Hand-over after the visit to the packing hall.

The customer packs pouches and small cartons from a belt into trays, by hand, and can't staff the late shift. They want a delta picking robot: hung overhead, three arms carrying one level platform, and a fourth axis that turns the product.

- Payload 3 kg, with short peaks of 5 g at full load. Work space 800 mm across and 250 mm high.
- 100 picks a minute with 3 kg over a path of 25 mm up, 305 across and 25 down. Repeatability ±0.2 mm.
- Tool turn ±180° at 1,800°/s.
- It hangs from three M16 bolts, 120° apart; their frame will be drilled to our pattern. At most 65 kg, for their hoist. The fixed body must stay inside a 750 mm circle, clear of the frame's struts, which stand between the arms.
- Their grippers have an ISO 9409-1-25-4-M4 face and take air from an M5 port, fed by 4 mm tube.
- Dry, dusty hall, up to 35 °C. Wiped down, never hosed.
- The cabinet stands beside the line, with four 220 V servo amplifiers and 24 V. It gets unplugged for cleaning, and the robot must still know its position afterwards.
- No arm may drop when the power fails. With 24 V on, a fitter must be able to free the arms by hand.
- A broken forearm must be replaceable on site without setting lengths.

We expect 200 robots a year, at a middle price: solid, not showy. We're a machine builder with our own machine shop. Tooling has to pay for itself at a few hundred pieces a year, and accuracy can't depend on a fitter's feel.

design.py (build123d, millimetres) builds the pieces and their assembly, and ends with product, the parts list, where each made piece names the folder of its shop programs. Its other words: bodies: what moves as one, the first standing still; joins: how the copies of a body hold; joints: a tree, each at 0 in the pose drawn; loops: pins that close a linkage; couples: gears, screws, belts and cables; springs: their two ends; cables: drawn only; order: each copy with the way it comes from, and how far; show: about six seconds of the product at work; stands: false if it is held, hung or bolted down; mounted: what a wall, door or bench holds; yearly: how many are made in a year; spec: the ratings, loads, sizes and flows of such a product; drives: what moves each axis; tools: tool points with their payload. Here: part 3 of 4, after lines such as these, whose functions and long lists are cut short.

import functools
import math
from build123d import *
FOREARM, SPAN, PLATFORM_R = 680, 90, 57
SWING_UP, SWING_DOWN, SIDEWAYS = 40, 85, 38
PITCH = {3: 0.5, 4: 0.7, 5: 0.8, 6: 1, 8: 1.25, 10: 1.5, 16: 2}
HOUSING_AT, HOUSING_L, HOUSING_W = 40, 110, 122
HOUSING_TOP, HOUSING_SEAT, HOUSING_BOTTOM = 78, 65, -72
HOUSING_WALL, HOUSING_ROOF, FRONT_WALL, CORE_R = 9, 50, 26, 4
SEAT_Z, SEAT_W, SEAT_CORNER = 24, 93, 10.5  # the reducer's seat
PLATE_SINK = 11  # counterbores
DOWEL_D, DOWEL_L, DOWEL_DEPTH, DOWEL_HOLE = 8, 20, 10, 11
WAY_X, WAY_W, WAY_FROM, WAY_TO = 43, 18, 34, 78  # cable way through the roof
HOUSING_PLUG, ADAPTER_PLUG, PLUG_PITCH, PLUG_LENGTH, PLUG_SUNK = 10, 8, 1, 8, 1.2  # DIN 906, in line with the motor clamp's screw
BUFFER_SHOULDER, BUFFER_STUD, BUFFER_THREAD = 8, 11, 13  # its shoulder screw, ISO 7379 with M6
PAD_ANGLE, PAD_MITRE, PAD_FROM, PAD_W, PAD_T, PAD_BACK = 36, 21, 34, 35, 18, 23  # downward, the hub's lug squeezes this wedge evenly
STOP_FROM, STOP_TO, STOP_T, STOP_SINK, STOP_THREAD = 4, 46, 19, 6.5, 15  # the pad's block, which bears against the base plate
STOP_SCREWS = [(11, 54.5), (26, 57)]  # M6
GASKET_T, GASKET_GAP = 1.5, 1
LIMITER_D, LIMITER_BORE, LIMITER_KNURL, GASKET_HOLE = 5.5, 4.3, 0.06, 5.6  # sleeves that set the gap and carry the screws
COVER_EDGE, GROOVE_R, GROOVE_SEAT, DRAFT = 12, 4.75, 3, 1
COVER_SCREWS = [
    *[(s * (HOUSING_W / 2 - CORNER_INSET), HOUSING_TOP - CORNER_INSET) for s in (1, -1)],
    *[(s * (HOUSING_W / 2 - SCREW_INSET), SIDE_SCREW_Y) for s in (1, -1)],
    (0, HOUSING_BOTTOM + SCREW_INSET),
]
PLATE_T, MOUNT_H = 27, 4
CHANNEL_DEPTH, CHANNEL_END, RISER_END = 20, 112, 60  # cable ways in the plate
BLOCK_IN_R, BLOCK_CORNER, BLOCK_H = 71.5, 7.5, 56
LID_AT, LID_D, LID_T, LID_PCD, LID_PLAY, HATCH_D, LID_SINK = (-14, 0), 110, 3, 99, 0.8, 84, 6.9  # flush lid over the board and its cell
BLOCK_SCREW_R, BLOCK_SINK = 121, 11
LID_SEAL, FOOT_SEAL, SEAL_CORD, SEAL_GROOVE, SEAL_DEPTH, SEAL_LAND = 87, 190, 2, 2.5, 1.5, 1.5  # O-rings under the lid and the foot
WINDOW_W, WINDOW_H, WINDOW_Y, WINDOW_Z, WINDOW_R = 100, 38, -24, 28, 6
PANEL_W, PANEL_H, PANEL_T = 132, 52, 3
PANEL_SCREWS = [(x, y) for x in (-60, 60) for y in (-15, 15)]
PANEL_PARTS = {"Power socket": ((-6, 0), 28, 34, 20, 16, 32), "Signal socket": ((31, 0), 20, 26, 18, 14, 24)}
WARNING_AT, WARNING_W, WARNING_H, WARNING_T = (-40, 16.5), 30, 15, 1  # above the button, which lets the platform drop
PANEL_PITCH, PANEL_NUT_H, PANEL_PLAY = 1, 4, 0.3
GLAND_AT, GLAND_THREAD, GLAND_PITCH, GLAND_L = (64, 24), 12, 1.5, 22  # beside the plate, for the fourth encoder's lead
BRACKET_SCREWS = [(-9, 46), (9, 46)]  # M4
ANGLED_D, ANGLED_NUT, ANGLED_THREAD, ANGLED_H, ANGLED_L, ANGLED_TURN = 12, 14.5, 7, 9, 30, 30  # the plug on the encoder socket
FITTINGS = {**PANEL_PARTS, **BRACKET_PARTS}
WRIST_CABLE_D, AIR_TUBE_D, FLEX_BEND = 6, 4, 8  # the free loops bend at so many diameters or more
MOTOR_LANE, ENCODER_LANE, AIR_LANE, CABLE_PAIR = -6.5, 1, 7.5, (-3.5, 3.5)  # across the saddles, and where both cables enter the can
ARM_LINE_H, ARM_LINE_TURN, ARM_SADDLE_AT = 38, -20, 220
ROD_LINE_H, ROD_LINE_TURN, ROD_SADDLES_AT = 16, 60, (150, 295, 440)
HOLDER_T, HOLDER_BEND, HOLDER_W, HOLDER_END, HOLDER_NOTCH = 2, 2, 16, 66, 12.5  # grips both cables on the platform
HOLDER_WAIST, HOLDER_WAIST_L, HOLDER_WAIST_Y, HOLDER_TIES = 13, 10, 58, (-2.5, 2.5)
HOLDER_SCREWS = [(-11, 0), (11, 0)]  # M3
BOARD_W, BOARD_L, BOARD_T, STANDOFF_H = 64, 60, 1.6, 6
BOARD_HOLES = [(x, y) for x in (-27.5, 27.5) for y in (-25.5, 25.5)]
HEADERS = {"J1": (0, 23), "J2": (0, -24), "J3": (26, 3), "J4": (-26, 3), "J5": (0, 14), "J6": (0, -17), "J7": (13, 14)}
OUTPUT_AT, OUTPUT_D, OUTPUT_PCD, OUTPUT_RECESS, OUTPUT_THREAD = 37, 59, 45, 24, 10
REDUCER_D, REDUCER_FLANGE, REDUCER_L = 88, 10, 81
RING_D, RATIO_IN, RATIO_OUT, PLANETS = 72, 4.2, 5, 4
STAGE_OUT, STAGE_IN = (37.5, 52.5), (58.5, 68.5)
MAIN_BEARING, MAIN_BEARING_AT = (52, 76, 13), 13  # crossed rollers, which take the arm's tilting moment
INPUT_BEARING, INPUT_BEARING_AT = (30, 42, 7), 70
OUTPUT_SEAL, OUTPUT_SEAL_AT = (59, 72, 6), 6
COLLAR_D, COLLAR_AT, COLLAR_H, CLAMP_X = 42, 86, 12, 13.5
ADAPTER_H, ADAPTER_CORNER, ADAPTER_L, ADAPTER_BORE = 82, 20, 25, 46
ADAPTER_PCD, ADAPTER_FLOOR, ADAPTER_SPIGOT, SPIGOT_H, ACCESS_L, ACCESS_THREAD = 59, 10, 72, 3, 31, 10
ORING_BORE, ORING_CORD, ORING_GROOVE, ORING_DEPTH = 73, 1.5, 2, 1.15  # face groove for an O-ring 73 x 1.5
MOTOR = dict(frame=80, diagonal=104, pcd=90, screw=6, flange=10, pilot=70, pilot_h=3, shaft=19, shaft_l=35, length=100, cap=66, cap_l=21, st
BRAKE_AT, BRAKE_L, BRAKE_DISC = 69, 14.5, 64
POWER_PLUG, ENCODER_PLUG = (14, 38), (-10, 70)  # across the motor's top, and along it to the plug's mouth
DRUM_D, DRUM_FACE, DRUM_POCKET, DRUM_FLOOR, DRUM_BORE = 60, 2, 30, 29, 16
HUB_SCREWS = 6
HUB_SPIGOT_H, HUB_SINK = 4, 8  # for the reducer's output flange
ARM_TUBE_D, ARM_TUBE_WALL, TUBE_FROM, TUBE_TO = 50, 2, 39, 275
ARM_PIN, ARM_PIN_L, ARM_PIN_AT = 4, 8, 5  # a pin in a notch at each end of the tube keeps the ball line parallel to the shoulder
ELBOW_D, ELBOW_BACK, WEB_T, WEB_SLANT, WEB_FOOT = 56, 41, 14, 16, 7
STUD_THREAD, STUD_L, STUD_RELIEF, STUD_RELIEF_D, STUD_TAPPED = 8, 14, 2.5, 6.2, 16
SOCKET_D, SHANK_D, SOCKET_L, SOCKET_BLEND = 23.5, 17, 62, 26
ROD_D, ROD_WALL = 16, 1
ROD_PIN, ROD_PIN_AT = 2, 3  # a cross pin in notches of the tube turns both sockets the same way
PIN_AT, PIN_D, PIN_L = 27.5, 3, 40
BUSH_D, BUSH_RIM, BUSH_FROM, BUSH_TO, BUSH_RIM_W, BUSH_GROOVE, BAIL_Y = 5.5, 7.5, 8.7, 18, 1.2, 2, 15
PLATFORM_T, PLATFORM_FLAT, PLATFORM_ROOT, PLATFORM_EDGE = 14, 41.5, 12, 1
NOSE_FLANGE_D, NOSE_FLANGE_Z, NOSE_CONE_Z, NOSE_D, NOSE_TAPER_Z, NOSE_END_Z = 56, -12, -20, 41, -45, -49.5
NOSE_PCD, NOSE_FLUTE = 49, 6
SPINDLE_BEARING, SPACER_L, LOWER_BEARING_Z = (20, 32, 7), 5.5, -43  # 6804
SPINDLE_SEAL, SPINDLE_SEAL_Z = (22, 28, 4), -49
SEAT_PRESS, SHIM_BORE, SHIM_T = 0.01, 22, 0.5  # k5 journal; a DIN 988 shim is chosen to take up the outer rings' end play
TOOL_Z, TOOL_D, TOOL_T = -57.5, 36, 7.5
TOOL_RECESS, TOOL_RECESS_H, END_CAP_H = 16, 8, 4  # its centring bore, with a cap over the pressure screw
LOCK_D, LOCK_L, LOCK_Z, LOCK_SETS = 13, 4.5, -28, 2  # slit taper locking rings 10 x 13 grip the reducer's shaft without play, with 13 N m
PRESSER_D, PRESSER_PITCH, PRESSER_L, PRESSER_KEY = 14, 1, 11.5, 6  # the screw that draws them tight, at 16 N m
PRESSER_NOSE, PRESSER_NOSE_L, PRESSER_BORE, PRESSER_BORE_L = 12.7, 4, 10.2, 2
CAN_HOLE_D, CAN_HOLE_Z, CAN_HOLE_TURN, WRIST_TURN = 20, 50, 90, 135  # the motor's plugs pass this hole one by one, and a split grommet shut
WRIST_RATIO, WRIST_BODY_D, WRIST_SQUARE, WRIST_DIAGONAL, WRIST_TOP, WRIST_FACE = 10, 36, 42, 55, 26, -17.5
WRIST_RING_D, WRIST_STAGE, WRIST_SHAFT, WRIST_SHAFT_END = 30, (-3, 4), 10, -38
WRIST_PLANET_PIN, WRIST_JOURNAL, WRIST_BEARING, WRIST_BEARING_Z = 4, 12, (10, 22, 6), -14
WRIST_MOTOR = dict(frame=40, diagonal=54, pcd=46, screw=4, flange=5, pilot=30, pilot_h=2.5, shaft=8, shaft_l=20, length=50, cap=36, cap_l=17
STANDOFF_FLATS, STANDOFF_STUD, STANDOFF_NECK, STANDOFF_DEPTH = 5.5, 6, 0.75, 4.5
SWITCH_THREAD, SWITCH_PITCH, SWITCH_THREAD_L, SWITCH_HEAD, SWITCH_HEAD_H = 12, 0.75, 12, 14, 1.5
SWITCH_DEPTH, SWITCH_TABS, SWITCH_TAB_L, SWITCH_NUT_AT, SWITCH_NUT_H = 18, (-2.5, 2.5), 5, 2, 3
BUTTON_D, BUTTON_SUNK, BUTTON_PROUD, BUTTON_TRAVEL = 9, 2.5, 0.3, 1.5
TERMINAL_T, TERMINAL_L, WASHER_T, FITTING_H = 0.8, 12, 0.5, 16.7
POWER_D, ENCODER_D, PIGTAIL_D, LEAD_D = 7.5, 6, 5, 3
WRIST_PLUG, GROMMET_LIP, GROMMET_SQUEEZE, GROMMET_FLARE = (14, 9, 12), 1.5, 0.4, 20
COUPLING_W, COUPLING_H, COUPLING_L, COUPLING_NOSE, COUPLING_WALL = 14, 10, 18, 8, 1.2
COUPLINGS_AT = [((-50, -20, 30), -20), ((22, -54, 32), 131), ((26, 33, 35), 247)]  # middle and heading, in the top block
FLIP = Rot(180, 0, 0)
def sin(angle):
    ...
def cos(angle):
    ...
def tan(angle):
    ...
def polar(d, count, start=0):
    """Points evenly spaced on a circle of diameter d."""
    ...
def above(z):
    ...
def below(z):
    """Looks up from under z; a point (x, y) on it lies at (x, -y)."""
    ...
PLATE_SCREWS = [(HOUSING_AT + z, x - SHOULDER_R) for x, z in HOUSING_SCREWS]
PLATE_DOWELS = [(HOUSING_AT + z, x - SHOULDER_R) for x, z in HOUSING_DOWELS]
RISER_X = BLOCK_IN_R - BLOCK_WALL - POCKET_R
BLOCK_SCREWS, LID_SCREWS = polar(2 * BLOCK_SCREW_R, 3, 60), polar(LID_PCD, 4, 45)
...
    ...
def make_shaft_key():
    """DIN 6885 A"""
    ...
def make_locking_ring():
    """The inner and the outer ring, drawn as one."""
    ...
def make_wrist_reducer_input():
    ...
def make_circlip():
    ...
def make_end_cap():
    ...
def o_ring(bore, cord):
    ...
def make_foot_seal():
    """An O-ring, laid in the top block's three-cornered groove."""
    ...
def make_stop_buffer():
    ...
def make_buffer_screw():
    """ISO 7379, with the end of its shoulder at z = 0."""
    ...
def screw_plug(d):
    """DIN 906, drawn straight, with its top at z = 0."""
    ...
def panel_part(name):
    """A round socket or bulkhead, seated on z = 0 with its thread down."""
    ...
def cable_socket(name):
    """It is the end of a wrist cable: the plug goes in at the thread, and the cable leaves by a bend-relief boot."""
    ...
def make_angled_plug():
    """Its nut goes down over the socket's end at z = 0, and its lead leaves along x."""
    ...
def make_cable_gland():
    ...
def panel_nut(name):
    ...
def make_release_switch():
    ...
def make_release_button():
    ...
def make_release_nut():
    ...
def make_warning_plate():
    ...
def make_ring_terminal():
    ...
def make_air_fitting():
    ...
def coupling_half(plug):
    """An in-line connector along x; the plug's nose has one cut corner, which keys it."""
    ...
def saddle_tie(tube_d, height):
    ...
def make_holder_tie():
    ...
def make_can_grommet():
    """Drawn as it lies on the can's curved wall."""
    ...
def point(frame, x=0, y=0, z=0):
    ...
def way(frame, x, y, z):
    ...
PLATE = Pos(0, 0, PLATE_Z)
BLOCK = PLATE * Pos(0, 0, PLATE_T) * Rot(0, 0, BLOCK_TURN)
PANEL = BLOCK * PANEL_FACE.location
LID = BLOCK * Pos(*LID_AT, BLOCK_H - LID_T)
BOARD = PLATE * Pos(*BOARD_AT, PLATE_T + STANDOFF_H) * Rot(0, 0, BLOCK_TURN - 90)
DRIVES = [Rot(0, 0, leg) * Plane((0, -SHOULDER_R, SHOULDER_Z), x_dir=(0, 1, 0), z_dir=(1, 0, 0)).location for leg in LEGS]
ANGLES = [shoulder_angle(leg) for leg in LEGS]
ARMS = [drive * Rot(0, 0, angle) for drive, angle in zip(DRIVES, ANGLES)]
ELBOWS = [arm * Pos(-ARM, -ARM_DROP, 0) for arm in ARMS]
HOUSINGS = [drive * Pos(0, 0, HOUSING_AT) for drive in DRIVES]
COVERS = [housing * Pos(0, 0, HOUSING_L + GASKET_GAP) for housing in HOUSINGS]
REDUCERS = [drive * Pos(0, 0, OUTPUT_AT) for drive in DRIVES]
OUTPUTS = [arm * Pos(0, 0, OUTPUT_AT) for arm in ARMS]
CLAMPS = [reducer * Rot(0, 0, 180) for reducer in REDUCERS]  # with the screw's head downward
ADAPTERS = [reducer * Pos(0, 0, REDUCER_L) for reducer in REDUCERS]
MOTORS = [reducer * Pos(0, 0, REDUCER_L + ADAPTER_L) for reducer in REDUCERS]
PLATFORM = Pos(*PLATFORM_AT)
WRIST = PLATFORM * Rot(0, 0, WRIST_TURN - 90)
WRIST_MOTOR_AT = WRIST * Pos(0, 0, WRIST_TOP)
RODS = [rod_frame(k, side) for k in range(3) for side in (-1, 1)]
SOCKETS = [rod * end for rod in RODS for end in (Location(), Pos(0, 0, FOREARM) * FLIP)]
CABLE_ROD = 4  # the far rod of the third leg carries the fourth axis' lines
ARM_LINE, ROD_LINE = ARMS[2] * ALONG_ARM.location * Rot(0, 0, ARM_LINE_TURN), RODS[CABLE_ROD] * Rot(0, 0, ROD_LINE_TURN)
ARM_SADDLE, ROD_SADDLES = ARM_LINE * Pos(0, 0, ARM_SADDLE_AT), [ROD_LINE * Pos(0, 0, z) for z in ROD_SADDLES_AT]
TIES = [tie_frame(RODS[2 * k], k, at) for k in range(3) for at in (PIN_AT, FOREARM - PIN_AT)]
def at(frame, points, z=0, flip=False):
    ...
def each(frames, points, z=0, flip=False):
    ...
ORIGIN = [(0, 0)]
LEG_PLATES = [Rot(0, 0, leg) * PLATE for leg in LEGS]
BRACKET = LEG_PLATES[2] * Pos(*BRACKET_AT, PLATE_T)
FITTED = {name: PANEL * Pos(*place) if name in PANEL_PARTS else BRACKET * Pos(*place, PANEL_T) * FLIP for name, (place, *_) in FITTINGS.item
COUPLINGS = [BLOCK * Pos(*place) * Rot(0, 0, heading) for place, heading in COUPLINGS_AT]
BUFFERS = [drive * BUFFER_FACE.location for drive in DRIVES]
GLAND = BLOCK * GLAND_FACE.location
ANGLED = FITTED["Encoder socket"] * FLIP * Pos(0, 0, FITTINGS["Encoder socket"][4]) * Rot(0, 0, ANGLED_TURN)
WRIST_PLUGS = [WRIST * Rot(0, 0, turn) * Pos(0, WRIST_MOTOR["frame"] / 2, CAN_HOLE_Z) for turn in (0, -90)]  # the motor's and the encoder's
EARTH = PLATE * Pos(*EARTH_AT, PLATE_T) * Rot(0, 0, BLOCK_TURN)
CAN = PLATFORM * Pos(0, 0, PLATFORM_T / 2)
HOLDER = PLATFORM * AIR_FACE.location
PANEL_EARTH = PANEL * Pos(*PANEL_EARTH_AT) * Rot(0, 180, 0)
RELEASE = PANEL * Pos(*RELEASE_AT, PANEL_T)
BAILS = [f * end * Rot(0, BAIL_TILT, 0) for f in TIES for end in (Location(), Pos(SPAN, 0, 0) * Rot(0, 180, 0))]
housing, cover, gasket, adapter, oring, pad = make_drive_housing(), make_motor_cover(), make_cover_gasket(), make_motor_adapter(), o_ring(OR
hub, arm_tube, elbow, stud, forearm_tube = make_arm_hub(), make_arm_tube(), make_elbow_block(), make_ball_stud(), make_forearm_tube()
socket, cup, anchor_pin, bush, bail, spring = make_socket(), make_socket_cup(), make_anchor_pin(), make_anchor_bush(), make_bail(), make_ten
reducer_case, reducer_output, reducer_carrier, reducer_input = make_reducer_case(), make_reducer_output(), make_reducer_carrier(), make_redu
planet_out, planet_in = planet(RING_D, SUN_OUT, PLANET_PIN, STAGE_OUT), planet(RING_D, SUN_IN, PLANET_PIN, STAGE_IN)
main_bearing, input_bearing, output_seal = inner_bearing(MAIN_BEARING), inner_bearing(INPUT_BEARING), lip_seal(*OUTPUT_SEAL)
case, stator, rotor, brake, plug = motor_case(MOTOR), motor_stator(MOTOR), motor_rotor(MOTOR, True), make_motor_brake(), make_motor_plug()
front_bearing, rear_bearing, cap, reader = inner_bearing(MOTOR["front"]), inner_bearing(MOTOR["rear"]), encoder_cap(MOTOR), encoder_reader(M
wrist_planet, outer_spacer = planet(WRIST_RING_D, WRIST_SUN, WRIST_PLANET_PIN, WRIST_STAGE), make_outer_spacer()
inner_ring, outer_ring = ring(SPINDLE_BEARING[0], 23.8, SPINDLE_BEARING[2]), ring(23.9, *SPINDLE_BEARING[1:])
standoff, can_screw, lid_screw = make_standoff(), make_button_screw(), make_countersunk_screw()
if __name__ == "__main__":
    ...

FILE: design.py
    limiter = ring(LIMITER_BORE, LIMITER_D + LIMITER_KNURL, GROOVE_SEAT + GASKET_GAP)
    stop_block, stop_bracket, buffer, buffer_screw, locking_ring = make_stop_block(), make_stop_bracket(), make_stop_buffer(), make_buffer_screw(), make_locking_ring()
    wall_filler, roof_filler, wrist_plug = make_wall_filler(), make_roof_filler(), make_wrist_plug()
    lead_plug, lead_socket, rod_saddle, rod_tie, holder_tie = coupling_half(True), coupling_half(False), make_rod_saddle(), saddle_tie(ROD_D, ROD_LINE_H), make_holder_tie()
    assembly = Compound(children=[
        PLATE * make_base_plate(),  # Base plate-1
        BLOCK * make_top_block(),  # Top block-1
        BLOCK * Pos(0, 0, SEAL_DEPTH / 2) * make_foot_seal(),  # Foot seal-1
        *[f * cap_screw(8, 60) for f in at(BLOCK, BLOCK_SCREWS, BLOCK_H - BLOCK_SINK)],  # Block screw
        LID * make_service_lid(),  # Service lid-1
        LID * Pos(0, 0, -SEAL_DEPTH / 2) * o_ring(LID_SEAL, SEAL_CORD),  # Lid seal-1
        *[f * lid_screw for f in at(LID, LID_SCREWS, LID_T - 0.1)],  # Lid screw
        PANEL * make_connector_plate(),  # Connector plate-1
        PANEL * Pos(0, 0, -(GASKET_T + GASKET_GAP) / 2) * make_panel_gasket(),  # Panel gasket-1
        *[f * cap_screw(4, 12) for f in at(PANEL, PANEL_SCREWS, PANEL_T)],  # Panel screw
        FITTED["Power socket"] * Pos(0, 0, PANEL_T) * panel_part("Power socket"),  # Power socket-1
        FITTED["Power socket"] * panel_nut("Power socket"),  # Power socket nut-1
        FITTED["Signal socket"] * Pos(0, 0, PANEL_T) * panel_part("Signal socket"),  # Signal socket-1
        FITTED["Signal socket"] * panel_nut("Signal socket"),  # Signal socket nut-1
        FITTED["Wrist socket"] * Pos(0, 0, PANEL_T) * cable_socket("Wrist socket"),  # Wrist socket-1
        FITTED["Wrist socket"] * panel_nut("Wrist socket"),  # Wrist socket nut-1
        FITTED["Encoder socket"] * Pos(0, 0, PANEL_T) * cable_socket("Encoder socket"),  # Encoder socket-1
        FITTED["Encoder socket"] * panel_nut("Encoder socket"),  # Encoder socket nut-1
        ANGLED * make_angled_plug(),  # Encoder lead plug-1
        GLAND * make_cable_gland(),  # Cable gland-1
        FITTED["Air bulkhead"] * Pos(0, 0, PANEL_T) * panel_part("Air bulkhead"),  # Air bulkhead-1
        FITTED["Air bulkhead"] * panel_nut("Air bulkhead"),  # Air bulkhead nut-1
        RELEASE * make_release_switch(),  # Brake release switch-1
        RELEASE * make_release_button(),  # Brake release button-1
        RELEASE * Pos(0, 0, SWITCH_NUT_AT - PANEL_T) * make_release_nut(),  # Brake release nut-1
        PANEL * Pos(*WARNING_AT, PANEL_T) * make_warning_plate(),  # Warning plate-1
        BOARD * make_junction_board(),  # Junction board-1
        *[f * standoff for f in at(BOARD, BOARD_HOLES, -STANDOFF_H)],  # Standoff
        *[f * cap_screw(3, 5) for f in at(BOARD, BOARD_HOLES, BOARD_T)],  # Board screw
        *[f * make_ring_terminal() for f in (EARTH, PANEL_EARTH)],  # Earth terminal
        EARTH * Pos(0, 0, TERMINAL_T) * ring(4.3, 9, WASHER_T),  # Earth washer-1
        EARTH * Pos(0, 0, TERMINAL_T + WASHER_T) * cap_screw(4, 8),  # Earth screw-1
        PANEL_EARTH * Pos(0, 0, -PANEL_T) * turned_part([(0, 0), (2, 0), (2, 9.5), (1.5, 10), (0, 10)]),  # Earth stud-1
        PANEL_EARTH * Pos(0, 0, TERMINAL_T) * make_lock_nut(),  # Earth nut-1
        *[f * lead_plug for f in COUPLINGS],  # Lead plug
        *[f * lead_socket for f in COUPLINGS],  # Lead socket
        BRACKET * make_harness_bracket(),  # Harness bracket-1
        *[f * cap_screw(4, 12) for f in at(BRACKET, BRACKET_SCREWS, PANEL_T)],  # Bracket screw
        *[f * housing for f in HOUSINGS],  # Drive housing
        *[f * cap_screw(10, 30) for f in each(LEG_PLATES, PLATE_SCREWS, PLATE_T - PLATE_SINK)],  # Housing screw
        *[f * dowel(DOWEL_D, DOWEL_L) for f in each(LEG_PLATES, PLATE_DOWELS, -DOWEL_DEPTH)],  # Housing dowel
        *[f * stop_block for f in HOUSINGS],  # Stop block
        *[f * cap_screw(6, 25) for f in each(HOUSINGS, STOP_SCREWS, STOP_SINK - STOP_T, flip=True)],  # Stop screw
        *[f * Rot(0, 0, PAD_ANGLE) * Pos(0, 0, -STOP_T) * pad for f in HOUSINGS],  # Stop pad
        *[f * stop_bracket for f in DRIVES],  # Stop bracket
        *[f * cap_screw(8, 25) for drive in DRIVES for f in at(drive * UP_STOP_HEADS.location, UP_STOP_SCREWS)],  # Stop bracket screw
        *[f * buffer for f in BUFFERS],  # Stop buffer
        *[f * buffer_screw for f in BUFFERS],  # Buffer screw
        *[f * KEY_FACE.offset(-PLUG_SUNK).location * screw_plug(HOUSING_PLUG) for f in HOUSINGS],  # Housing plug
        *[f * Pos(0, 0, HOUSING_L - (GASKET_T - GASKET_GAP) / 2) * gasket for f in HOUSINGS],  # Cover gasket
        *[f * cover for f in COVERS],  # Motor cover
        *[f * limiter for f in each(COVERS, COVER_SCREWS, -GASKET_GAP)],  # Cover sleeve
        *[f * cap_screw(4, 16) for f in each(COVERS, COVER_SCREWS, GROOVE_SEAT)],  # Cover screw
        *[f * reducer_case for f in REDUCERS],  # Reducer case
        *[f * reducer_output for f in OUTPUTS],  # Reducer output
        *[f * reducer_carrier for f in REDUCERS],  # Reducer carrier
        *[f * reducer_input for f in CLAMPS],  # Reducer input
        *[f * planet_out for f in each(OUTPUTS, PLANETS_OUT, STAGE_OUT[0])],  # Output planet
        *[f * planet_in for f in each(REDUCERS, PLANETS_IN, STAGE_IN[0])],  # Input planet
        *[f * main_bearing for f in each(REDUCERS, ORIGIN, MAIN_BEARING_AT)],  # Output bearing
        *[f * input_bearing for f in each(REDUCERS, ORIGIN, INPUT_BEARING_AT)],  # Input bearing
        *[f * output_seal for f in each(REDUCERS, ORIGIN, OUTPUT_SEAL_AT)],  # Output seal
        *[f * cap_screw(8, 25) for f in each(HOUSINGS, REDUCER_SCREWS, SEAT_Z + REDUCER_FLANGE)],  # Reducer screw
        *[f * clamp_seat(CLAMP_X, CLAMP_Z, 5).location * cap_screw(5, 20) for f in CLAMPS],  # Clamp screw
        *[f * adapter for f in ADAPTERS],  # Motor adapter
        *[f * cap_screw(5, 20) for f in each(ADAPTERS, polar(ADAPTER_PCD, 4), ADAPTER_FLOOR)],  # Adapter screw
        *[f * ACCESS_FACE.location * screw_plug(ADAPTER_PLUG) for f in ADAPTERS],  # Adapter plug
        *[f * Pos(0, 0, ADAPTER_L / 2) * Rot(0, turn, 0) * wall_filler for f in ADAPTERS for turn in (0, 180)],  # Wall filler
        *[f * roof_filler for f in ADAPTERS],  # Roof filler
        *[f * oring for f in each(MOTORS, ORIGIN, -ORING_DEPTH / 2)],  # Adapter seal
        *[f * case for f in MOTORS],  # Motor case

        *[f * stator for f in MOTORS],  # Motor stator
        *[f * rotor for f in MOTORS],  # Motor rotor
        *[f * front_bearing for f in each(MOTORS, ORIGIN, 2)],  # Motor front bearing
        *[f * rear_bearing for f in each(MOTORS, ORIGIN, motor_room(MOTOR)[1] + 1)],  # Motor rear bearing
        *[f * brake for f in each(MOTORS, ORIGIN, BRAKE_AT)],  # Motor brake
        *[f * reader for f in each(MOTORS, ORIGIN, MOTOR["length"])],  # Motor encoder
        *[f * cap for f in each(MOTORS, ORIGIN, MOTOR["length"])],  # Encoder cap
        *[f * Pos(x, MOTOR["frame"] / 2, z) * plug for f in MOTORS for x, z in (POWER_PLUG, ENCODER_PLUG)],  # Motor plug
        *[f * cap_screw(6, 20) for f in each(MOTORS, polar(MOTOR["pcd"], 4, 45), MOTOR["flange"])],  # Motor screw
        *[f * hub for f in ARMS],  # Arm hub
        *[f * cap_screw(6, 35) for f in each(ARMS, HUB_HOLES, DRUM_FACE + HUB_SINK, flip=True)],  # Hub screw
        *[f * FLIP * dowel(ARM_PIN, ARM_PIN_L) for arm, end in zip(ARMS, ELBOWS) for f in (arm * HUB_PIN_FACE.location, end * ELBOW_PIN_FACE.location)],  # Arm pin
        *[f * ALONG_ARM.offset(TUBE_FROM).location * arm_tube for f in ARMS],  # Arm tube
        *[f * elbow for f in ELBOWS],  # Elbow block
        ARM_SADDLE * make_arm_saddle(),  # Arm saddle-1
        ARM_SADDLE * saddle_tie(ARM_TUBE_D, ARM_LINE_H),  # Arm tie-1
        *[f * side * Pos(0, 0, ELBOW_D / 2) * stud for f in ELBOWS for side in (FLIP, Location())],  # Elbow stud
        *[f * Pos(0, 0, SOCKET_L) * forearm_tube for f in RODS],  # Forearm tube
        *[f * rod_saddle for f in ROD_SADDLES],  # Rod saddle
        *[f * rod_tie for f in ROD_SADDLES],  # Rod tie
        *[f * socket for f in SOCKETS],  # Socket
        *[f * Pos(-ROD_D / 2, 0, SOCKET_L + ROD_PIN_AT) * Rot(0, 90, 0) * dowel(ROD_PIN, ROD_D) for f in SOCKETS],  # Rod pin
        *[f * SOCKET_FACE.location * cup for f in SOCKETS],  # Socket cup
        *[f * Pos(0, 0, PIN_AT) * Rot(90, 0, 0) * anchor_pin for f in SOCKETS],  # Anchor pin
        *[f * Pos(0, 0, PIN_AT) * Rot(a, 0, 0) * Pos(0, 0, BUSH_FROM) * bush for f in SOCKETS for a in (90, -90)],  # Anchor bush
        *[f * bail for f in BAILS],  # Bail
        *[f * Pos((SPAN - SPRING_L) / 2, 0, 0) * Rot(0, 90, 0) * spring for f in TIES],  # Tension spring
        PLATFORM * make_platform(),  # Platform-1
        *[PLATFORM * face.location * stud for face in STUD_FACES],  # Platform stud
        HOLDER * make_air_fitting(),  # Air fitting-1
        PLATFORM * make_cable_holder(),  # Cable holder-1
        *[f * cap_screw(3, 8) for f in at(HOLDER, HOLDER_SCREWS, HOLDER_T)],  # Holder screw
        *[PLATFORM * Pos(0, HOLDER_WAIST_Y + y, CAN_HOLE_Z) * Rot(-90, 0, 0) * holder_tie for y in HOLDER_TIES],  # Holder tie
        PLATFORM * make_nose(),  # Nose-1
        *[f * cap_screw(3, 25) for f in at(PLATFORM, NOSE_SCREWS, NOSE_FLANGE_Z, flip=True)],  # Nose screw
        *[PLATFORM * Pos(0, 0, z) * inner_ring for z in (LOWER_BEARING_Z, UPPER_BEARING_Z)],  # Spindle bearing inner
        *[PLATFORM * Pos(0, 0, z) * outer_ring for z in (LOWER_BEARING_Z, UPPER_BEARING_Z)],  # Spindle bearing outer
        *[PLATFORM * Pos(0, 0, z + SPINDLE_BEARING[2]) * outer_spacer for z in (LOWER_BEARING_Z, UPPER_BEARING_Z)],  # Outer spacer
        PLATFORM * Pos(0, 0, UPPER_BEARING_Z - SPACER_L) * make_inner_spacer(),  # Inner spacer-1
        PLATFORM * Pos(0, 0, WRIST_FACE - SHIM_T) * ring(SHIM_BORE, OUTER_SPACER[1], SHIM_T),  # Shim-1
        PLATFORM * Pos(0, 0, TOOL_Z + TOOL_RECESS_H - END_CAP_H) * make_end_cap(),  # End cap-1
        PLATFORM * Pos(0, 0, SPINDLE_SEAL_Z) * lip_seal(*SPINDLE_SEAL),  # Spindle seal-1
        PLATFORM * Pos(0, 0, CLIP_Z) * make_circlip(),  # Circlip-1
        WRIST * make_tool_spindle(),  # Tool spindle-1
        WRIST * make_wrist_reducer_case(),  # Wrist reducer case-1
        WRIST * make_wrist_reducer_output(),  # Wrist reducer output-1
        WRIST * KEY_SEAT.location * make_shaft_key(),  # Shaft key-1
        WRIST * make_wrist_reducer_input(),  # Wrist reducer input-1
        *[f * wrist_planet for f in at(WRIST, WRIST_PLANETS, WRIST_STAGE[0])],  # Wrist planet
        WRIST * Pos(0, 0, WRIST_BEARING_Z) * inner_bearing(WRIST_BEARING),  # Wrist reducer bearing-1
        *[WRIST * Pos(0, 0, LOCK_Z - (n + 1) * LOCK_L) * locking_ring for n in range(LOCK_SETS)],  # Locking ring
        WRIST * Pos(0, 0, PRESSER_Z) * make_pressure_screw(),  # Pressure screw-1
        WRIST * WRIST_CLAMP.location * cap_screw(3, 10),  # Wrist clamp screw-1
        WRIST_MOTOR_AT * motor_case(WRIST_MOTOR),  # Wrist motor case-1
        WRIST_MOTOR_AT * motor_stator(WRIST_MOTOR),  # Wrist motor stator-1
        WRIST_MOTOR_AT * motor_rotor(WRIST_MOTOR, False),  # Wrist motor rotor-1
        WRIST_MOTOR_AT * Pos(0, 0, 2) * inner_bearing(WRIST_MOTOR["front"]),  # Wrist front bearing-1
        WRIST_MOTOR_AT * Pos(0, 0, motor_room(WRIST_MOTOR)[1] + 1) * inner_bearing(WRIST_MOTOR["rear"]),  # Wrist rear bearing-1
        WRIST_MOTOR_AT * Pos(0, 0, WRIST_MOTOR["length"]) * encoder_reader(WRIST_MOTOR),  # Wrist encoder-1
        WRIST_MOTOR_AT * Pos(0, 0, WRIST_MOTOR["length"]) * encoder_cap(WRIST_MOTOR),  # Wrist encoder cap-1
        *[f * wrist_plug for f in WRIST_PLUGS],  # Wrist plug
        *[f * cap_screw(4, 12) for f in at(WRIST_MOTOR_AT, polar(WRIST_MOTOR["pcd"], 4, 45), WRIST_MOTOR["flange"])],  # Wrist motor screw
        CAN * make_motor_can(),  # Motor can-1
        CAN * make_can_grommet(),  # Can grommet-1
        *[CAN * face.location * can_screw for face in CAN_SCREW_FACES],  # Can screw
    ])


def xyz(vector):
    return [round(v, 5) for v in vector]


def copies(name, count, k=0):
    """The k-th set of count copies."""
    return [f"{name}-{k * count + n + 1}" for n in range(count)]


def made(folder, material, finish, **more):
    return {"folder": folder, "material": material, "finish": finish, **more}


def bought(name, material, finish, grams, **more):
    return {"bought": name, "material": material, "finish": finish, "grams": grams, **more}


def thread(d, start, end, male=False, pitch=None):
    return {"male": male, "d": d, "pitch": pitch or PITCH[d], "from": xyz(start), "to": xyz(end)}


def threads(d, points, z0, z1):
    return [thread(d, (x, y, z0), (x, y, z1)) for x, y in points]


def thread_in(plane, d, start, end):
    return thread(d, plane.offset(-start).origin, plane.offset(-end).origin)


def bail_on(n):
    """Which bail hangs on the n-th socket."""
    leg, side, end = n // 4, n // 2 % 2, n % 2
    return 4 * leg + 2 * end + side


REDUCER = "planetary reducer size 20, 90 square flange, flange output on a crossed roller bearing, two stages of four planets, 21 to 1, 3 arcmin, 70 N m rated, 133 at starts and stops, 217 in a crash, 183 N m tilting"
SERVO = "AC servo motor 750 W 220 V, 80 frame, 2.4 N m, 3000 rpm, with 24 V brake, 23 bit absolute encoder and plugs"
PUSH_BUTTON = "panel push button 12 mm, momentary, flush, 2 A"
WRIST_REDUCER = "planetary reducer, 42 frame, shaft 10 with keyway, 10 to 1, 5 N m rated, 10 peak"
WRIST_SERVO = "AC servo motor 100 W 220 V, 40 frame, 0.32 N m, 3000 rpm, with absolute encoder, motor plug and encoder plug"
COUPLING = "in-line connector pair, 6 poles, 250 V 13 A, keyed and latching"
FITTING_NAMES = {
    "Power socket": ("circular panel connector size 28, 20 poles, 250 V 25 A, keyed, with sealing ring", 70),
    "Signal socket": ("circular panel connector size 20, 19 poles, 60 V 5 A, keyed, with sealing ring", 35),
    "Wrist socket": ("circular panel connector size 16, rear mount, with bend-relief boot, 3 poles and earth, 250 V 5 A, screened, keyed", 35),
    "Encoder socket": ("circular panel connector M12, rear mount, with bend-relief boot, 8 poles, 30 V 2 A, screened, keyed", 18),
    "Air bulkhead": ("push-in bulkhead union M12, 4 mm tube, 10 bar", 14),
}
SCREWS = {"Block screw": "M8x60", "Panel screw": "M4x12", "Board screw": "M3x5", "Earth screw": "M4x8", "Housing screw": "M10x30", "Cover screw": "M4x16",
          "Bracket screw": "M4x12", "Holder screw": "M3x8", "Stop screw": "M6x25", "Stop bracket screw": "M8x25", "Reducer screw": "M8x25", "Clamp screw": "M5x20", "Adapter screw": "M5x20", "Motor screw": "M6x20", "Hub screw": "M6x35",
          "Nose screw": "M3x25", "Wrist clamp screw": "M3x10", "Wrist motor screw": "M4x12"}
ALUMINIUM, STEEL, BLACK = "aluminium 6061-T6", "alloy steel 42CrMo4", "#161616 paint"
STUD_MALE = [thread(STUD_THREAD, (0, 0, -STUD_RELIEF), (0, 0, -STUD_L), male=True)]

pieces = {
    "Base plate": made("base_plate", "mild steel S235", BLACK),
    "Top block": made("top_block", ALUMINIUM, BLACK),
    "Connector plate": made("connector_plate", "aluminium 5052-H32", "aluminium"),  # left bare, so that the earth stud and the sockets' shells touch metal
    "Service lid": made("service_lid", "aluminium 5052-H32", BLACK),
    "Panel gasket": made("panel_gasket", "foam", "black rubber"),
    "Harness bracket": made("harness_bracket", "aluminium 5052-H32", BLACK),
    "Junction board": made("junction_board", "FR4", "green plastic"),
    "Drive housing": made("drive_housing", "cast iron", BLACK),
    "Stop block": made("stop_block", ALUMINIUM, "black anodised aluminium"),
    "Stop bracket": made("stop_bracket", ALUMINIUM, BLACK),
    "Motor cover": made("motor_cover", "ABS", "white plastic"),
    "Cover gasket": made("cover_gasket", "foam", "black rubber"),
    "Motor adapter": made("motor_adapter", ALUMINIUM, "aluminium"),
    "Arm hub": made("arm_hub", ALUMINIUM, "aluminium"),
    "Elbow block": made("elbow_block", ALUMINIUM, BLACK, threads=[thread_in(side, STUD_THREAD, 0, STUD_TAPPED) for side in (above(ELBOW_D / 2), below(-ELBOW_D / 2))]),
    "Elbow stud": made("elbow_stud", "stainless steel 420", "stainless steel", threads=STUD_MALE),
    "Platform stud": made("platform_stud", "stainless steel 420", "blackened steel", threads=STUD_MALE),
    "Socket": made("socket", ALUMINIUM, "aluminium"),
    "Arm saddle": made("arm_saddle", "rubber EPDM", "black rubber"),
    "Rod saddle": made("rod_saddle", "rubber EPDM", "black rubber"),
    "Socket cup": made("socket_cup", "acetal (POM)", "black plastic"),
    "Anchor bush": made("anchor_bush", "acetal (POM)", "white plastic"),
    "Bail": made("bail", "stainless spring steel 301", "stainless steel"),
    "Tension spring": made("tension_spring", "spring steel", "zinc steel"),
    "Platform": made("platform", ALUMINIUM, BLACK, threads=[thread_in(face, STUD_THREAD, 0, STUD_TAPPED) for face in STUD_FACES]),
    "Nose": made("nose", ALUMINIUM, BLACK),
    "Cable holder": made("cable_holder", "aluminium 5052-H32", BLACK),
    "Tool spindle": made("tool_spindle", "stainless steel 420", "blackened steel", threads=[thread(PRESSER_D, *[(0, 0, z) for z in SPINDLE_THREAD], pitch=PRESSER_PITCH)]),
    "Pressure screw": made("pressure_screw", STEEL, "blackened steel", threads=[thread(PRESSER_D, (0, 0, -PRESSER_NOSE_L), (0, 0, -PRESSER_L), male=True, pitch=PRESSER_PITCH)]),
    "Outer spacer": made("outer_spacer", ALUMINIUM, "aluminium"),
    "Inner spacer": made("inner_spacer", ALUMINIUM, "aluminium"),
    "Motor can": made("motor_can", "ABS", "#101010 plastic"),
    "Arm tube": bought("woven carbon fibre tube 50 x 46, cut to length and notched", "carbon fibre", "#242424 plastic", 110),
    "Forearm tube": bought("woven carbon fibre tube 16 x 14, cut to length and notched", "carbon fibre", "#242424 plastic", 41),
    "Reducer case": bought(REDUCER, STEEL, "blackened steel", 1400, threads=threads(5, polar(ADAPTER_PCD, 4), REDUCER_BACK, REDUCER_BACK - 8.3)),
    "Reducer output": bought(REDUCER, STEEL, "steel", 710, threads=threads(6, HUB_HOLES, 0, OUTPUT_THREAD)),
    "Reducer carrier": bought(REDUCER, STEEL, "steel", 170),
    "Reducer input": bought(REDUCER, STEEL, "steel", 190, threads=[thread_in(clamp_seat(CLAMP_X, CLAMP_Z, 5), 5, 6.5, 21)]),
    "Output planet": bought(REDUCER, STEEL, "steel", 58),
    "Input planet": bought(REDUCER, STEEL, "steel", 29),
    "Output bearing": bought(REDUCER, STEEL, "steel", 220),
    "Input bearing": bought(REDUCER, STEEL, "steel", 26),
    "Output seal": bought(REDUCER, "rubber NBR", "black rubber", 12),
    "Motor case": bought(SERVO, ALUMINIUM, "#202020 paint", 720),
    "Motor stator": bought(SERVO, "copper", "copper", 920),
    "Motor rotor": bought(SERVO, STEEL, "steel", 700),
    "Motor front bearing": bought(SERVO, STEEL, "steel", 105),
    "Motor rear bearing": bought(SERVO, STEEL, "steel", 45),
    "Motor brake": bought(SERVO, STEEL, "blackened steel", 400),
    "Motor encoder": bought(SERVO, "FR4", "green plastic", 25),
    "Encoder cap": bought(SERVO, "PA6-GF30", "black plastic", 20),
    "Motor plug": bought(SERVO, "PA6-GF30", "black plastic", 12),
    "Wrist reducer case": bought(WRIST_REDUCER, STEEL, "steel", 170, threads=threads(3, polar(NOSE_PCD, 4, 45), PLATFORM_T / 2, PLATFORM_T / 2 + 7.5) + threads(4, polar(WRIST_MOTOR["pcd"], 4, 45), WRIST_TOP, WRIST_TOP - 8.5)),
    "Wrist reducer output": bought(WRIST_REDUCER, STEEL, "steel", 30),
    "Wrist reducer input": bought(WRIST_REDUCER, STEEL, "steel", 23, threads=[thread_in(WRIST_CLAMP, 3, 4.5, 12)]),
    "Wrist planet": bought(WRIST_REDUCER, STEEL, "steel", 7),
    "Wrist reducer bearing": bought(WRIST_REDUCER, STEEL, "steel", 10),
    "Locking ring": bought("slit taper locking element 10 x 13 x 4.5, inner and outer clamping ring", "steel C45", "steel", 1.9),
    "Shaft key": bought("parallel key DIN 6885 A 3 x 3 x 10", "steel C45", "steel", 0.66),
    "Wrist motor case": bought(WRIST_SERVO, ALUMINIUM, "#202020 paint", 105),
    "Wrist motor stator": bought(WRIST_SERVO, "copper", "copper", 175),
    "Wrist motor rotor": bought(WRIST_SERVO, STEEL, "steel", 75),
    "Wrist front bearing": bought(WRIST_SERVO, STEEL, "steel", 8),
    "Wrist rear bearing": bought(WRIST_SERVO, STEEL, "steel", 4),
    "Wrist encoder": bought(WRIST_SERVO, "FR4", "green plastic", 8),
    "Wrist encoder cap": bought(WRIST_SERVO, "PA6-GF30", "black plastic", 8),
    "Wrist plug": bought(WRIST_SERVO, "PA6-GF30", "black plastic", 5),
    "Spindle bearing inner": {"bought": "BEARING 6804"},
    "Spindle bearing outer": {"bought": "BEARING 6804"},
    "Spindle seal": bought("rotary shaft seal 22 x 28 x 4, nbr", "rubber NBR", "black rubber", 2),
    "Shim": bought("shim DIN 988 22 x 32, from a set of 0.1 to 1 thick", "spring steel", "steel", 1.7),
    "End cap": bought("rubber-covered end cap 16 x 4, nbr", "rubber NBR", "black rubber", 1),
    "Circlip": bought("shaft circlip DIN 471 20 x 1.2, groove 19 x 1.3", "spring steel", "blackened spring steel", 1.3, flexible=True),
    "Adapter seal": {"bought": f"ORING {ORING_BORE}x{ORING_CORD}"},
    "Lid seal": {"bought": f"ORING {LID_SEAL}x{SEAL_CORD}"},
    "Foot seal": bought(f"O-ring {FOOT_SEAL} x {SEAL_CORD}, nbr", "rubber NBR", "black rubber", 2.4),
    "Stop pad": bought("polyurethane buffer bar 35 x 18, 95 Shore A, cut to 39 with one end mitred", "TPU", "black rubber", 23),
    "Stop buffer": bought("axial profile damper 37 x 33, co-polyester elastomer, 16 mm stroke, 65 J, 90 J as an emergency stop", "TPE", "black rubber", 30),
    "Buffer screw": bought("shoulder screw ISO 7379 8 x 6, M6", STEEL, "blackened steel", 10, threads=[thread(6, (0, 0, -2), (0, 0, -BUFFER_STUD), male=True)]),
    **{name: bought("thermally conductive silicone potting paste, two parts, 3.5 W/m K", "silicone", "grey rubber", grams) for name, grams in (("Wall filler", 11), ("Roof filler", 5))},
    "Cable gland": {"bought": f"GLAND M{GLAND_THREAD}", "finish": "black plastic"},
    "Encoder lead plug": bought("angled circular connector M12, 8 poles, 30 V 2 A, screened, keyed, moulded on its lead", "TPU", "black plastic", 12, threads=[thread(12, (0, 0, -ANGLED_THREAD), (0, 0, 0), pitch=PANEL_PITCH)]),
    **{name: bought(f"hexagon socket taper plug DIN 906 M{d} x 1", "steel C45", "blackened steel", grams, threads=[thread(d, (0, 0, 0), (0, 0, -PLUG_LENGTH), male=True, pitch=PLUG_PITCH)])
       for name, d, grams in (("Housing plug", HOUSING_PLUG, 4.2), ("Adapter plug", ADAPTER_PLUG, 2.7))},
    "Cover sleeve": bought("knurled compression limiter for M4, 5.5 x 4 long", "stainless steel 303", "stainless steel", 0.3),
    "Lead plug": bought(COUPLING, "PA6 V0", "black plastic", 4),
    "Lead socket": bought(COUPLING, "PA6 V0", "black plastic", 3),
    "Arm tie": bought("cable tie 4.8 x 250, nylon, 220 N", "PA6", "black plastic", 1.7, flexible=True),
    "Rod tie": bought("cable tie 4.8 x 200, nylon, 220 N", "PA6", "black plastic", 0.9, flexible=True),
    "Holder tie": bought("cable tie 2.5 x 100, nylon, 80 N", "PA6", "black plastic", 0.15, flexible=True),
    "Can grommet": bought("split rubber grommet for a 20 mm hole, two 6 mm cables, 2 mm panel", "rubber EPDM", "black rubber", 2.3),
    "Air fitting": bought("push-in pneumatic fitting M5, 4 mm tube, straight, 10 bar", "brass", "blackened steel", 7.7, threads=[thread(5, (0, 0, 0), (0, 0, -4), male=True)]),
    "Standoff": bought("male-female hexagon standoff M3 x 6 + 6, 5.5 across flats, brass", "brass", "brass", 1.41, threads=[thread(3, (0, 0, -STANDOFF_NECK), (0, 0, -STANDOFF_STUD), male=True), thread(3, (0, 0, STANDOFF_H), (0, 0, STANDOFF_H - STANDOFF_DEPTH))]),
    "Brake release switch": bought(PUSH_BUTTON, "stainless steel 304", "stainless steel", 5, threads=[thread(SWITCH_THREAD, (0, 0, 0), (0, 0, -SWITCH_THREAD_L), male=True, pitch=SWITCH_PITCH)]),
    "Brake release button": bought(PUSH_BUTTON, "stainless steel 304", "stainless steel", 0.8),
    "Warning plate": bought("engraved plate 30 x 15 x 1, self-adhesive, black on yellow: ALL ARMS FREE, HOLD PLATFORM, 7.6 kg", "ABS", "#f2c200 plastic", 0.5),
    "Brake release nut": bought(PUSH_BUTTON, "nickel brass", "nickel", 1.1, threads=[thread(SWITCH_THREAD, (0, 0, -SWITCH_NUT_AT), (0, 0, -SWITCH_NUT_AT - SWITCH_NUT_H), pitch=SWITCH_PITCH)]),
    "Earth terminal": bought("crimp ring terminal M4, 1.5-2.5 mm2", "copper", "tin", 0.8),
    "Housing dowel": {"bought": f"ISO2338 {DOWEL_D}x{DOWEL_L}"},
    "Arm pin": {"bought": f"ISO2338 {ARM_PIN}x{ARM_PIN_L}"},
    "Rod pin": {"bought": f"ISO2338 {ROD_PIN}x{ROD_D}", "finish": "blackened steel"},
    "Anchor pin": bought(f"grooved pin ISO 8742 {PIN_D} x {PIN_L}, centre third grooved", "stainless steel 303", "stainless steel", 2.2),
    "Lid screw": {"bought": "ISO10642 M3x8", "finish": "blackened steel"},
    "Earth stud": {"bought": "STUD M4x10"},
    "Earth nut": {"bought": "ISO10511 M4"},
    "Earth washer": {"bought": "DIN137 M4"},
    "Can screw": {"bought": "ISO7380 M3x8", "finish": "blackened steel"},
    **{name: {"bought": f"ISO4762 {size}", "finish": "blackened steel"} for name, size in SCREWS.items()},
}
for name, (sold_as, grams) in FITTING_NAMES.items():
    _, size, _, _, inside, _ = FITTINGS[name]
    pieces[name] = bought(sold_as, "brass", "nickel", grams, threads=[thread(size, (0, 0, 0), (0, 0, -PANEL_T - inside), male=True, pitch=PANEL_PITCH)])
    pieces[f"{name} nut"] = bought(f"panel nut M{size} x {PANEL_PITCH}", "brass", "nickel", round(size / 3), threads=[thread(size, (0, 0, 0), (0, 0, -PANEL_NUT_H), pitch=PANEL_PITCH)])

bodies, joins, joints, loops, couples, drives, springs = {"base": ["Base plate-1"]}, [], [], [], [], [], []
# In the bought reducers the planets also turn on their pins
for k in range(3):
    n, centre, axis = k + 1, xyz(point(REDUCERS[k])), xyz(way(DRIVES[k], 0, 0, 1))
    bodies[f"arm {n}"] = [f"Arm hub-{n}", f"Arm tube-{n}", f"Elbow block-{n}", f"Reducer output-{n}", *copies("Arm pin", 2, k), *copies("Elbow stud", 2, k), *copies("Hub screw", HUB_SCREWS, k), *copies("Output planet", PLANETS, k)]
    bodies[f"carrier {n}"] = [f"Reducer carrier-{n}", *copies("Input planet", PLANETS, k)]
    bodies[f"rotor {n}"] = [f"Motor rotor-{n}", f"Reducer input-{n}", f"Clamp screw-{n}"]
    joins += [[f"Arm tube-{n}", f"Arm hub-{n}", "glue"], [f"Arm tube-{n}", f"Elbow block-{n}", "glue"], [f"Reducer input-{n}", f"Motor rotor-{n}", "clamp"]]
    joins += [[pin, f"{end}-{n}", "glue"] for pin, end in zip(copies("Arm pin", 2, k), ("Arm hub", "Elbow block"))]
    joins += [[pin, f"Drive housing-{n}", "press"] for pin in copies("Housing dowel", 2, k)]
    joins += [[f"Stop pad-{n}", f"Stop block-{n}", "glue"], *[[filler, f"Motor adapter-{n}", "glue"] for filler in (*copies("Wall filler", 2, k), f"Roof filler-{n}")]]
    joins += [[sleeve, f"Motor cover-{n}", "press"] for sleeve in copies("Cover sleeve", len(COVER_SCREWS), k)]
    joints += [
        {"name": f"shoulder {n}", "type": "hinge", "on": "base", "moves": f"arm {n}", "at": centre, "axis": axis, "range": [round(-SWING_UP - ANGLES[k], 1), round(SWING_DOWN - ANGLES[k], 1)]},
        {"name": f"carrier {n}", "type": "hinge", "on": "base", "moves": f"carrier {n}", "at": xyz(point(REDUCERS[k], z=STAGE_IN[0])), "axis": axis},
        {"name": f"rotor {n}", "type": "hinge", "on": "base", "moves": f"rotor {n}", "at": xyz(point(MOTORS[k])), "axis": axis},
    ]
    couples += [
        {"follows": f"carrier {n}", "drive": f"shoulder {n}", "ratio": RATIO_OUT, "between": [f"Reducer carrier-{n}", f"Reducer output-{n}"], "unit": True},
        {"follows": f"rotor {n}", "drive": f"carrier {n}", "ratio": RATIO_IN, "between": [f"Reducer input-{n}", f"Reducer carrier-{n}"], "unit": True},
    ]
    drives.append({"joint": f"shoulder {n}", "by": [f"Motor stator-{n}", f"Motor rotor-{n}"], "rated": 45, "peak": 130, "speed": 850, "brake": True})

bodies["release button"] = ["Brake release button-1"]
joints.append({"name": "brake release", "type": "slide", "on": "base", "moves": "release button", "at": xyz(point(RELEASE, z=SWITCH_HEAD_H)), "axis": xyz(way(RELEASE, 0, 0, -1)), "range": [0, BUTTON_TRAVEL]})

BALL_RANGE = [-SIDEWAYS, SIDEWAYS]  # the cups are open, and the tension springs keep them on their balls
for r, rod in enumerate(RODS):
    n, ends, line = r + 1, (2 * r, 2 * r + 1), xyz(way(ELBOWS[r // 2], 0, 0, 1))
    bodies[f"rod {n}"] = [f"Forearm tube-{n}", *[name for part in ("Socket", "Socket cup", "Anchor pin", "Rod pin") for name in copies(part, 2, r)]]
    for e in ends:
        joins += [[f"Socket-{e + 1}", f"Forearm tube-{n}", "glue"], *[[f"{part}-{e + 1}", f"Socket-{e + 1}", how] for part, how in (("Socket cup", "press"), ("Anchor pin", "press"), ("Rod pin", "glue"))]]
        joins += [[f"Bail-{bail_on(e) + 1}", spool, "linked"] for spool in copies("Anchor bush", 2, e)]
    joints.append({"name": f"elbow {n}", "type": "ball", "on": f"arm {r // 2 + 1}", "moves": f"rod {n}", "at": xyz(point(rod)), "axis": line, "range": BALL_RANGE})
    if r:
        loops.append({"between": [f"rod {n}", "platform"], "type": "ball", "at": xyz(point(rod, z=FOREARM)), "axis": xyz(way(rod, 0, 0, 1))})
    else:
        joints.append({"name": "platform ball", "type": "ball", "on": "rod 1", "moves": "platform", "at": xyz(point(rod, z=FOREARM)), "axis": line, "range": BALL_RANGE})

SADDLES = [("Arm saddle-1", "Arm tie-1", "Arm tube-3", "arm 3", ARM_SADDLE)]
SADDLES += [(f"Rod saddle-{n + 1}", f"Rod tie-{n + 1}", f"Forearm tube-{CABLE_ROD + 1}", f"rod {CABLE_ROD + 1}", frame) for n, frame in enumerate(ROD_SADDLES)]
for seat, strap, tube, body, _ in SADDLES:
    bodies[body] += [seat, strap]
    joins += [[strap, tube, "tie"], [strap, seat, "tie"]]

for t, tie in enumerate(TIES):
    n, first, pin = t + 1, t // 2 * 2 + 1, xyz(way(tie, 0, 1, 0))
    spools = [spool for side in (0, 1) for spool in copies("Anchor bush", 2, 2 * (first - 1 + side) + t % 2)]
    bodies[f"tie {n}"] = [*copies("Bail", 2, t), *spools, f"Tension spring-{n}"]  # each bail swings on its own pin, and the spring pulls one to the other
    joins += [[f"Tension spring-{n}", bail, "linked"] for bail in copies("Bail", 2, t)]
    hooks = [[f"tie {n}", xyz(point(tie, (SPAN + side * SPRING_L) / 2))] for side in (-1, 1)]
    springs.append({"copy": f"Tension spring-{n}", "from": hooks[0], "to": hooks[1]})
    joints.append({"name": f"bail {n}", "type": "hinge", "on": f"rod {first}", "moves": f"tie {n}", "at": xyz(point(tie)), "axis": pin})
    loops += [{"between": [f"tie {n}", f"rod {first + 1}"], "at": xyz(point(tie, SPAN, y)), "axis": pin} for y in (-BAIL_Y, BAIL_Y)]  # a bush at each end of the pin

WRIST_MOTOR_PARTS = ["Wrist motor case-1", "Wrist motor stator-1", "Wrist front bearing-1", "Wrist rear bearing-1", "Wrist encoder-1", "Wrist encoder cap-1", *copies("Wrist plug", 2)]
bodies["platform"] = ["Platform-1", "Air fitting-1", "Nose-1", "Shim-1", "Spindle seal-1", "Wrist reducer case-1", "Wrist reducer bearing-1", "Motor can-1", "Can grommet-1", *WRIST_MOTOR_PARTS, *copies("Platform stud", 6),
                      *copies("Nose screw", 4), *copies("Spindle bearing outer", 2), *copies("Outer spacer", 2), *copies("Wrist motor screw", 4), *copies("Can screw", 3),
                      "Cable holder-1", *copies("Holder screw", 2), *copies("Holder tie", 2)]
bodies["tool"] = ["Tool spindle-1", "End cap-1", "Inner spacer-1", "Circlip-1", "Wrist reducer output-1", "Shaft key-1", "Pressure screw-1", *copies("Locking ring", LOCK_SETS), *copies("Spindle bearing inner", 2), *copies("Wrist planet", 3)]
bodies["wrist rotor"] = ["Wrist motor rotor-1", "Wrist reducer input-1", "Wrist clamp screw-1"]
joins += [["Wrist reducer input-1", "Wrist motor rotor-1", "clamp"], ["Spindle seal-1", "Nose-1", "press"], ["End cap-1", "Tool spindle-1", "press"], ["Earth stud-1", "Connector plate-1", "press"], ["Warning plate-1", "Connector plate-1", "glue"],
          *[[race, "Tool spindle-1", "press"] for race in copies("Spindle bearing inner", 2)], *[[strap, "Cable holder-1", "tie"] for strap in copies("Holder tie", 2)]]
joints += [
    {"name": "tool turn", "type": "hinge", "on": "platform", "moves": "tool", "at": xyz(point(PLATFORM, z=UPPER_BEARING_Z)), "axis": [0, 0, 1], "range": [-180, 180]},
    {"name": "wrist rotor", "type": "hinge", "on": "platform", "moves": "wrist rotor", "at": xyz(point(WRIST_MOTOR_AT)), "axis": [0, 0, 1]},
]
couples.append({"follows": "wrist rotor", "drive": "tool turn", "ratio": WRIST_RATIO, "between": ["Wrist reducer input-1", "Wrist reducer output-1"], "unit": True})
drives.append({"joint": "tool turn", "by": ["Wrist motor stator-1", "Wrist motor rotor-1"], "rated": 3, "peak": 9, "speed": 1800, "brake": False})


# Cables and the air tube


def cable(d, corners, finish="black rubber"):
    """A run through corners (body, point, radius); one without a radius is rounded at a little over three diameters."""
    body, start, _ = corners[0]
    through = [[body, xyz(start), xyz((corners[1][1] - start).normalized())]]
    for (_, a, _), (body, b, radius), (_, c, _) in zip(corners, corners[1:], corners[2:]):
        arrive, leave, radius = (b - a).normalized(), (c - b).normalized(), radius or 3.1 * d
        half = arrive.get_angle(leave) / 2
        cut = radius * tan(half)
        middle = b + (leave - arrive).normalized() * radius * (1 / cos(half) - 1)
        through += [[body, xyz(p), xyz(v)] for p, v in ((b - arrive * cut, arrive), (middle, (arrive + leave).normalized()), (b + leave * cut, leave))]
    body, end, _ = corners[-1]
    return {"d": d, "finish": finish, "through": through + [[body, xyz(end), xyz((end - corners[-2][1]).normalized())]]}


def on(body, frame, *points, radius=None):
    return [(body, point(frame, *p), radius) for p in points]


def lead_in(name, x, across=0, up=0):
    """From a place in the top block straight onto the back of a panel part."""
    (y, _), *_, inside, _ = PANEL_PARTS[name]
    return on("base", BLOCK, *[(v, WINDOW_Y + y + across, WINDOW_Z + up) for v in (x, BLOCK_IN_R - inside)])


def header(name, level, aside=0):
    """From a plug on the board straight up to a level over the base plate."""
    x, y = HEADERS[name]
    return on("base", BOARD, (x + aside, y, BOARD_T + 7), (x + aside, y, level - STANDOFF_H))


def motor_run(k, plug, lane, bend, level):
    """From a motor's plug along the housing's roof and up into the top block."""
    x, z = plug
    y, channel, start = HOUSING_ROOF - 4.5, HOUSING_SEAT + CHANNEL_DEPTH / 2, OUTPUT_AT + REDUCER_L + ADAPTER_L
    return on("base", DRIVES[k], (x, y, start + z), (x, y, bend), (lane, y, bend - (lane - x)), (lane, y, 112), (lane, channel, 87), (lane, channel, RISER_X), (lane, HOUSING_SEAT + PLATE_T + level, RISER_X))


def pigtail(k, straight, corner, entry):
    """From a motor cable's coupling to the power socket."""
    return on("base", COUPLINGS[k], (COUPLING_L, 0, 0), (COUPLING_L + straight, 0, 0)) + on("base", BLOCK, corner) + lead_in("Power socket", *entry)


PIGTAILS = [(3, (-6, -33, 24), (50, 7, 4)), (13, (18, -8, 27), (50, 0, -3)), (15, (16, -8, 37), (29, -7, 4))]
cables = [cable(POWER_D, motor_run(k, POWER_PLUG, WAY_X + 4, 170, COUPLINGS_AT[k][0][2]) + on("base", COUPLINGS[k], (-COUPLING_L, 0, 0)), "orange rubber") for k in range(3)]
cables += [cable(PIGTAIL_D, pigtail(k, *run), "orange rubber") for k, run in enumerate(PIGTAILS)]
cables += [cable(ENCODER_D, motor_run(k, ENCODER_PLUG, WAY_X - 4, 178, 43) + header(f"J{k + 2}", 43)[::-1], "green rubber") for k in range(3)]

cables += [
    cable(ENCODER_D, header("J1", 39) + lead_in("Signal socket", 54), "grey rubber"),
    cable(PIGTAIL_D, header("J5", 34) + on("base", BLOCK, (-2, GLAND_AT[0] - 14, GLAND_AT[1])) + on("base", GLAND, (0, 0, -45)) + on("base", ANGLED, *[(x, 0, ANGLED_H) for x in (ANGLED_L + 10, ANGLED_L)]), "green rubber"),
    cable(4, header("J6", 26) + on("base", BLOCK, (10, -15, 41)) + lead_in("Power socket", 53, 0, 9), "red rubber"),
    *[cable(1.6, header("J7", 20, x / 2) + on("base", RELEASE, (x, 0, -SWITCH_DEPTH - 7.5), (x, 0, -SWITCH_DEPTH - SWITCH_TAB_L)), finish) for x, finish in zip(SWITCH_TABS, ("red rubber", "blue rubber"))],
    cable(2.4, on("base", PANEL_EARTH, (TERMINAL_L, 0, 2), (TERMINAL_L + 8, 0, 2), (TERMINAL_L + 8, 0, 25)) + lead_in("Power socket", BLOCK_IN_R - 25, -6, -10), "yellow rubber"),
    cable(LEAD_D, on("base", EARTH, (TERMINAL_L, 0, 2), (TERMINAL_L + 12, 0, 2)) + on("base", BLOCK, (30, 32, 4)) + lead_in("Power socket", 44, 0, -10), "yellow rubber"),
]


def wrist_run(name, d, lane, shoulder, elbow, platform):
    """From the bracket over the saddles to the platform, with a free loop of about 300 mm at each of the three joints."""
    rod, (drop, sag, arm_from), (arm_to, bow, rod_from), (rod_to, swing, entry) = f"rod {CABLE_ROD + 1}", shoulder, elbow, platform
    start = PANEL_T + FITTINGS[name][3]
    runs = [
        ("base", FITTED[name], (0, 0, start), (0, 0, start + drop)), ("arm 3", DRIVES[2], sag), ("arm 3", ARM_LINE, (lane, ARM_LINE_H, arm_from), (lane, ARM_LINE_H, arm_to)),
        ("arm 3", ELBOWS[2], bow), (rod, ROD_LINE, (lane, ROD_LINE_H, rod_from), (lane, ROD_LINE_H, rod_to)), ("platform", PLATFORM, swing, entry),
    ]
    return [corner for run in runs for corner in on(*run, radius=FLEX_BEND * d)]


def into_can(n):
    """Over the holder and through the grommet to the motor's plug or the encoder's."""
    x, side = CABLE_PAIR[n], math.copysign(1, -CABLE_PAIR[n])
    corner = (WRIST_MOTOR["frame"] + WRIST_PLUG[1]) / 2 / sin(WRIST_TURN) - abs(x)
    return on("platform", PLATFORM, (x, corner, CAN_HOLE_Z)) + on("platform", WRIST_PLUGS[n], (side * WRIST_PLUG[0] / 2, WRIST_PLUG[1] / 2, 0))


# Motor and encoder each have a screened continuous-flex cable with a plug at each end. Both lie in open saddles, and come off whole once the ties are cut
cables += [
    cable(WRIST_CABLE_D, wrist_run("Wrist socket", WRIST_CABLE_D, MOTOR_LANE, (84, (-72, -80, -38), 198), (305, (-42, -28, -66), 130), (470, (-48, 180, 62), (CABLE_PAIR[0], 120, CAN_HOLE_Z))) + into_can(0)),
    cable(WRIST_CABLE_D, wrist_run("Encoder socket", WRIST_CABLE_D, ENCODER_LANE, (97, (-88, -66, -44), 193), (315, (-45, -30, -55), 130), (470, (-50, 190, 52), (CABLE_PAIR[1], 130, CAN_HOLE_Z))) + into_can(1)),
    cable(AIR_TUBE_D, wrist_run("Air bulkhead", AIR_TUBE_D, AIR_LANE, (125, (-95, -70, -66), 182), (325, (-42, -35, -44), 135), (470, (-58, 178, 38), (0, 120, 0))) + on("platform", HOLDER, (0, 0, 2))),
]


# Order of assembly. Ball studs, plugs and all screws on the drives and the moving links go in with thread locker
# The screws of lid and connector plate, and the housings' seats on the base plate, get sealant
# Upper arms and forearms cure in jigs that take them by the hub's spigot and the balls, or by both cups, and set length and parallelism


def put(names, frame, direction, travel):
    return {"put": [names] if isinstance(names, str) else names, "from": xyz(way(frame, *direction)), "travel": travel}


def group(name, *steps):
    return {"group": name, "steps": list(steps)}


def first(*names):
    return {"put": list(names)}


X, Y, Z, BACK = (1, 0, 0), (0, 1, 0), (0, 0, 1), (0, 0, -1)
order = [first("Base plate-1")]
for k, f in enumerate(DRIVES):
    n = k + 1
    reducer = [f"{part}-{n}" for part in ("Reducer case", "Reducer output", "Reducer carrier", "Reducer input", "Input bearing", "Output bearing", "Output seal")] + copies("Output planet", PLANETS, k) + copies("Input planet", PLANETS, k)
    motor = [f"{part}-{n}" for part in ("Motor case", "Motor stator", "Motor rotor", "Motor front bearing", "Motor rear bearing", "Motor brake", "Motor encoder", "Encoder cap")] + copies("Motor plug", 2, k)
    order += [
        group(f"reducer {n}", first(*reducer), put(f"Clamp screw-{n}", f, (0, -1, 0), 35)),
        group(f"drive {n}", first(f"Drive housing-{n}"), put(copies("Housing dowel", 2, k), f, Y, 20), put(f"@reducer {n}", f, Z, 120), put(copies("Reducer screw", 4, k), f, Z, 110),
              put(f"Motor adapter-{n}", f, Z, 45), put(copies("Adapter screw", 4, k), f, Z, 50), {"put": [*copies("Wall filler", 2, k), f"Roof filler-{n}"], "in_place": "poured"},
              put(f"Adapter seal-{n}", f, Z, 15), put(motor, f, Z, 50), put(copies("Motor screw", 4, k), f, Z, 115),
              put(f"Adapter plug-{n}", f, (0, -1, 0), 45), put(f"Housing plug-{n}", f, (0, -1, 0), 15),
              put(f"Stop block-{n}", f, BACK, 20), put(copies("Stop screw", 2, k), f, BACK, 30), put(f"Stop pad-{n}", f * Rot(0, 0, PAD_ANGLE), (0, -1, 0), 15)),
        put(f"@drive {n}", f, (0, -1, 0), 170),
        put(copies("Housing screw", 4, k), f, Y, 55),
    ]
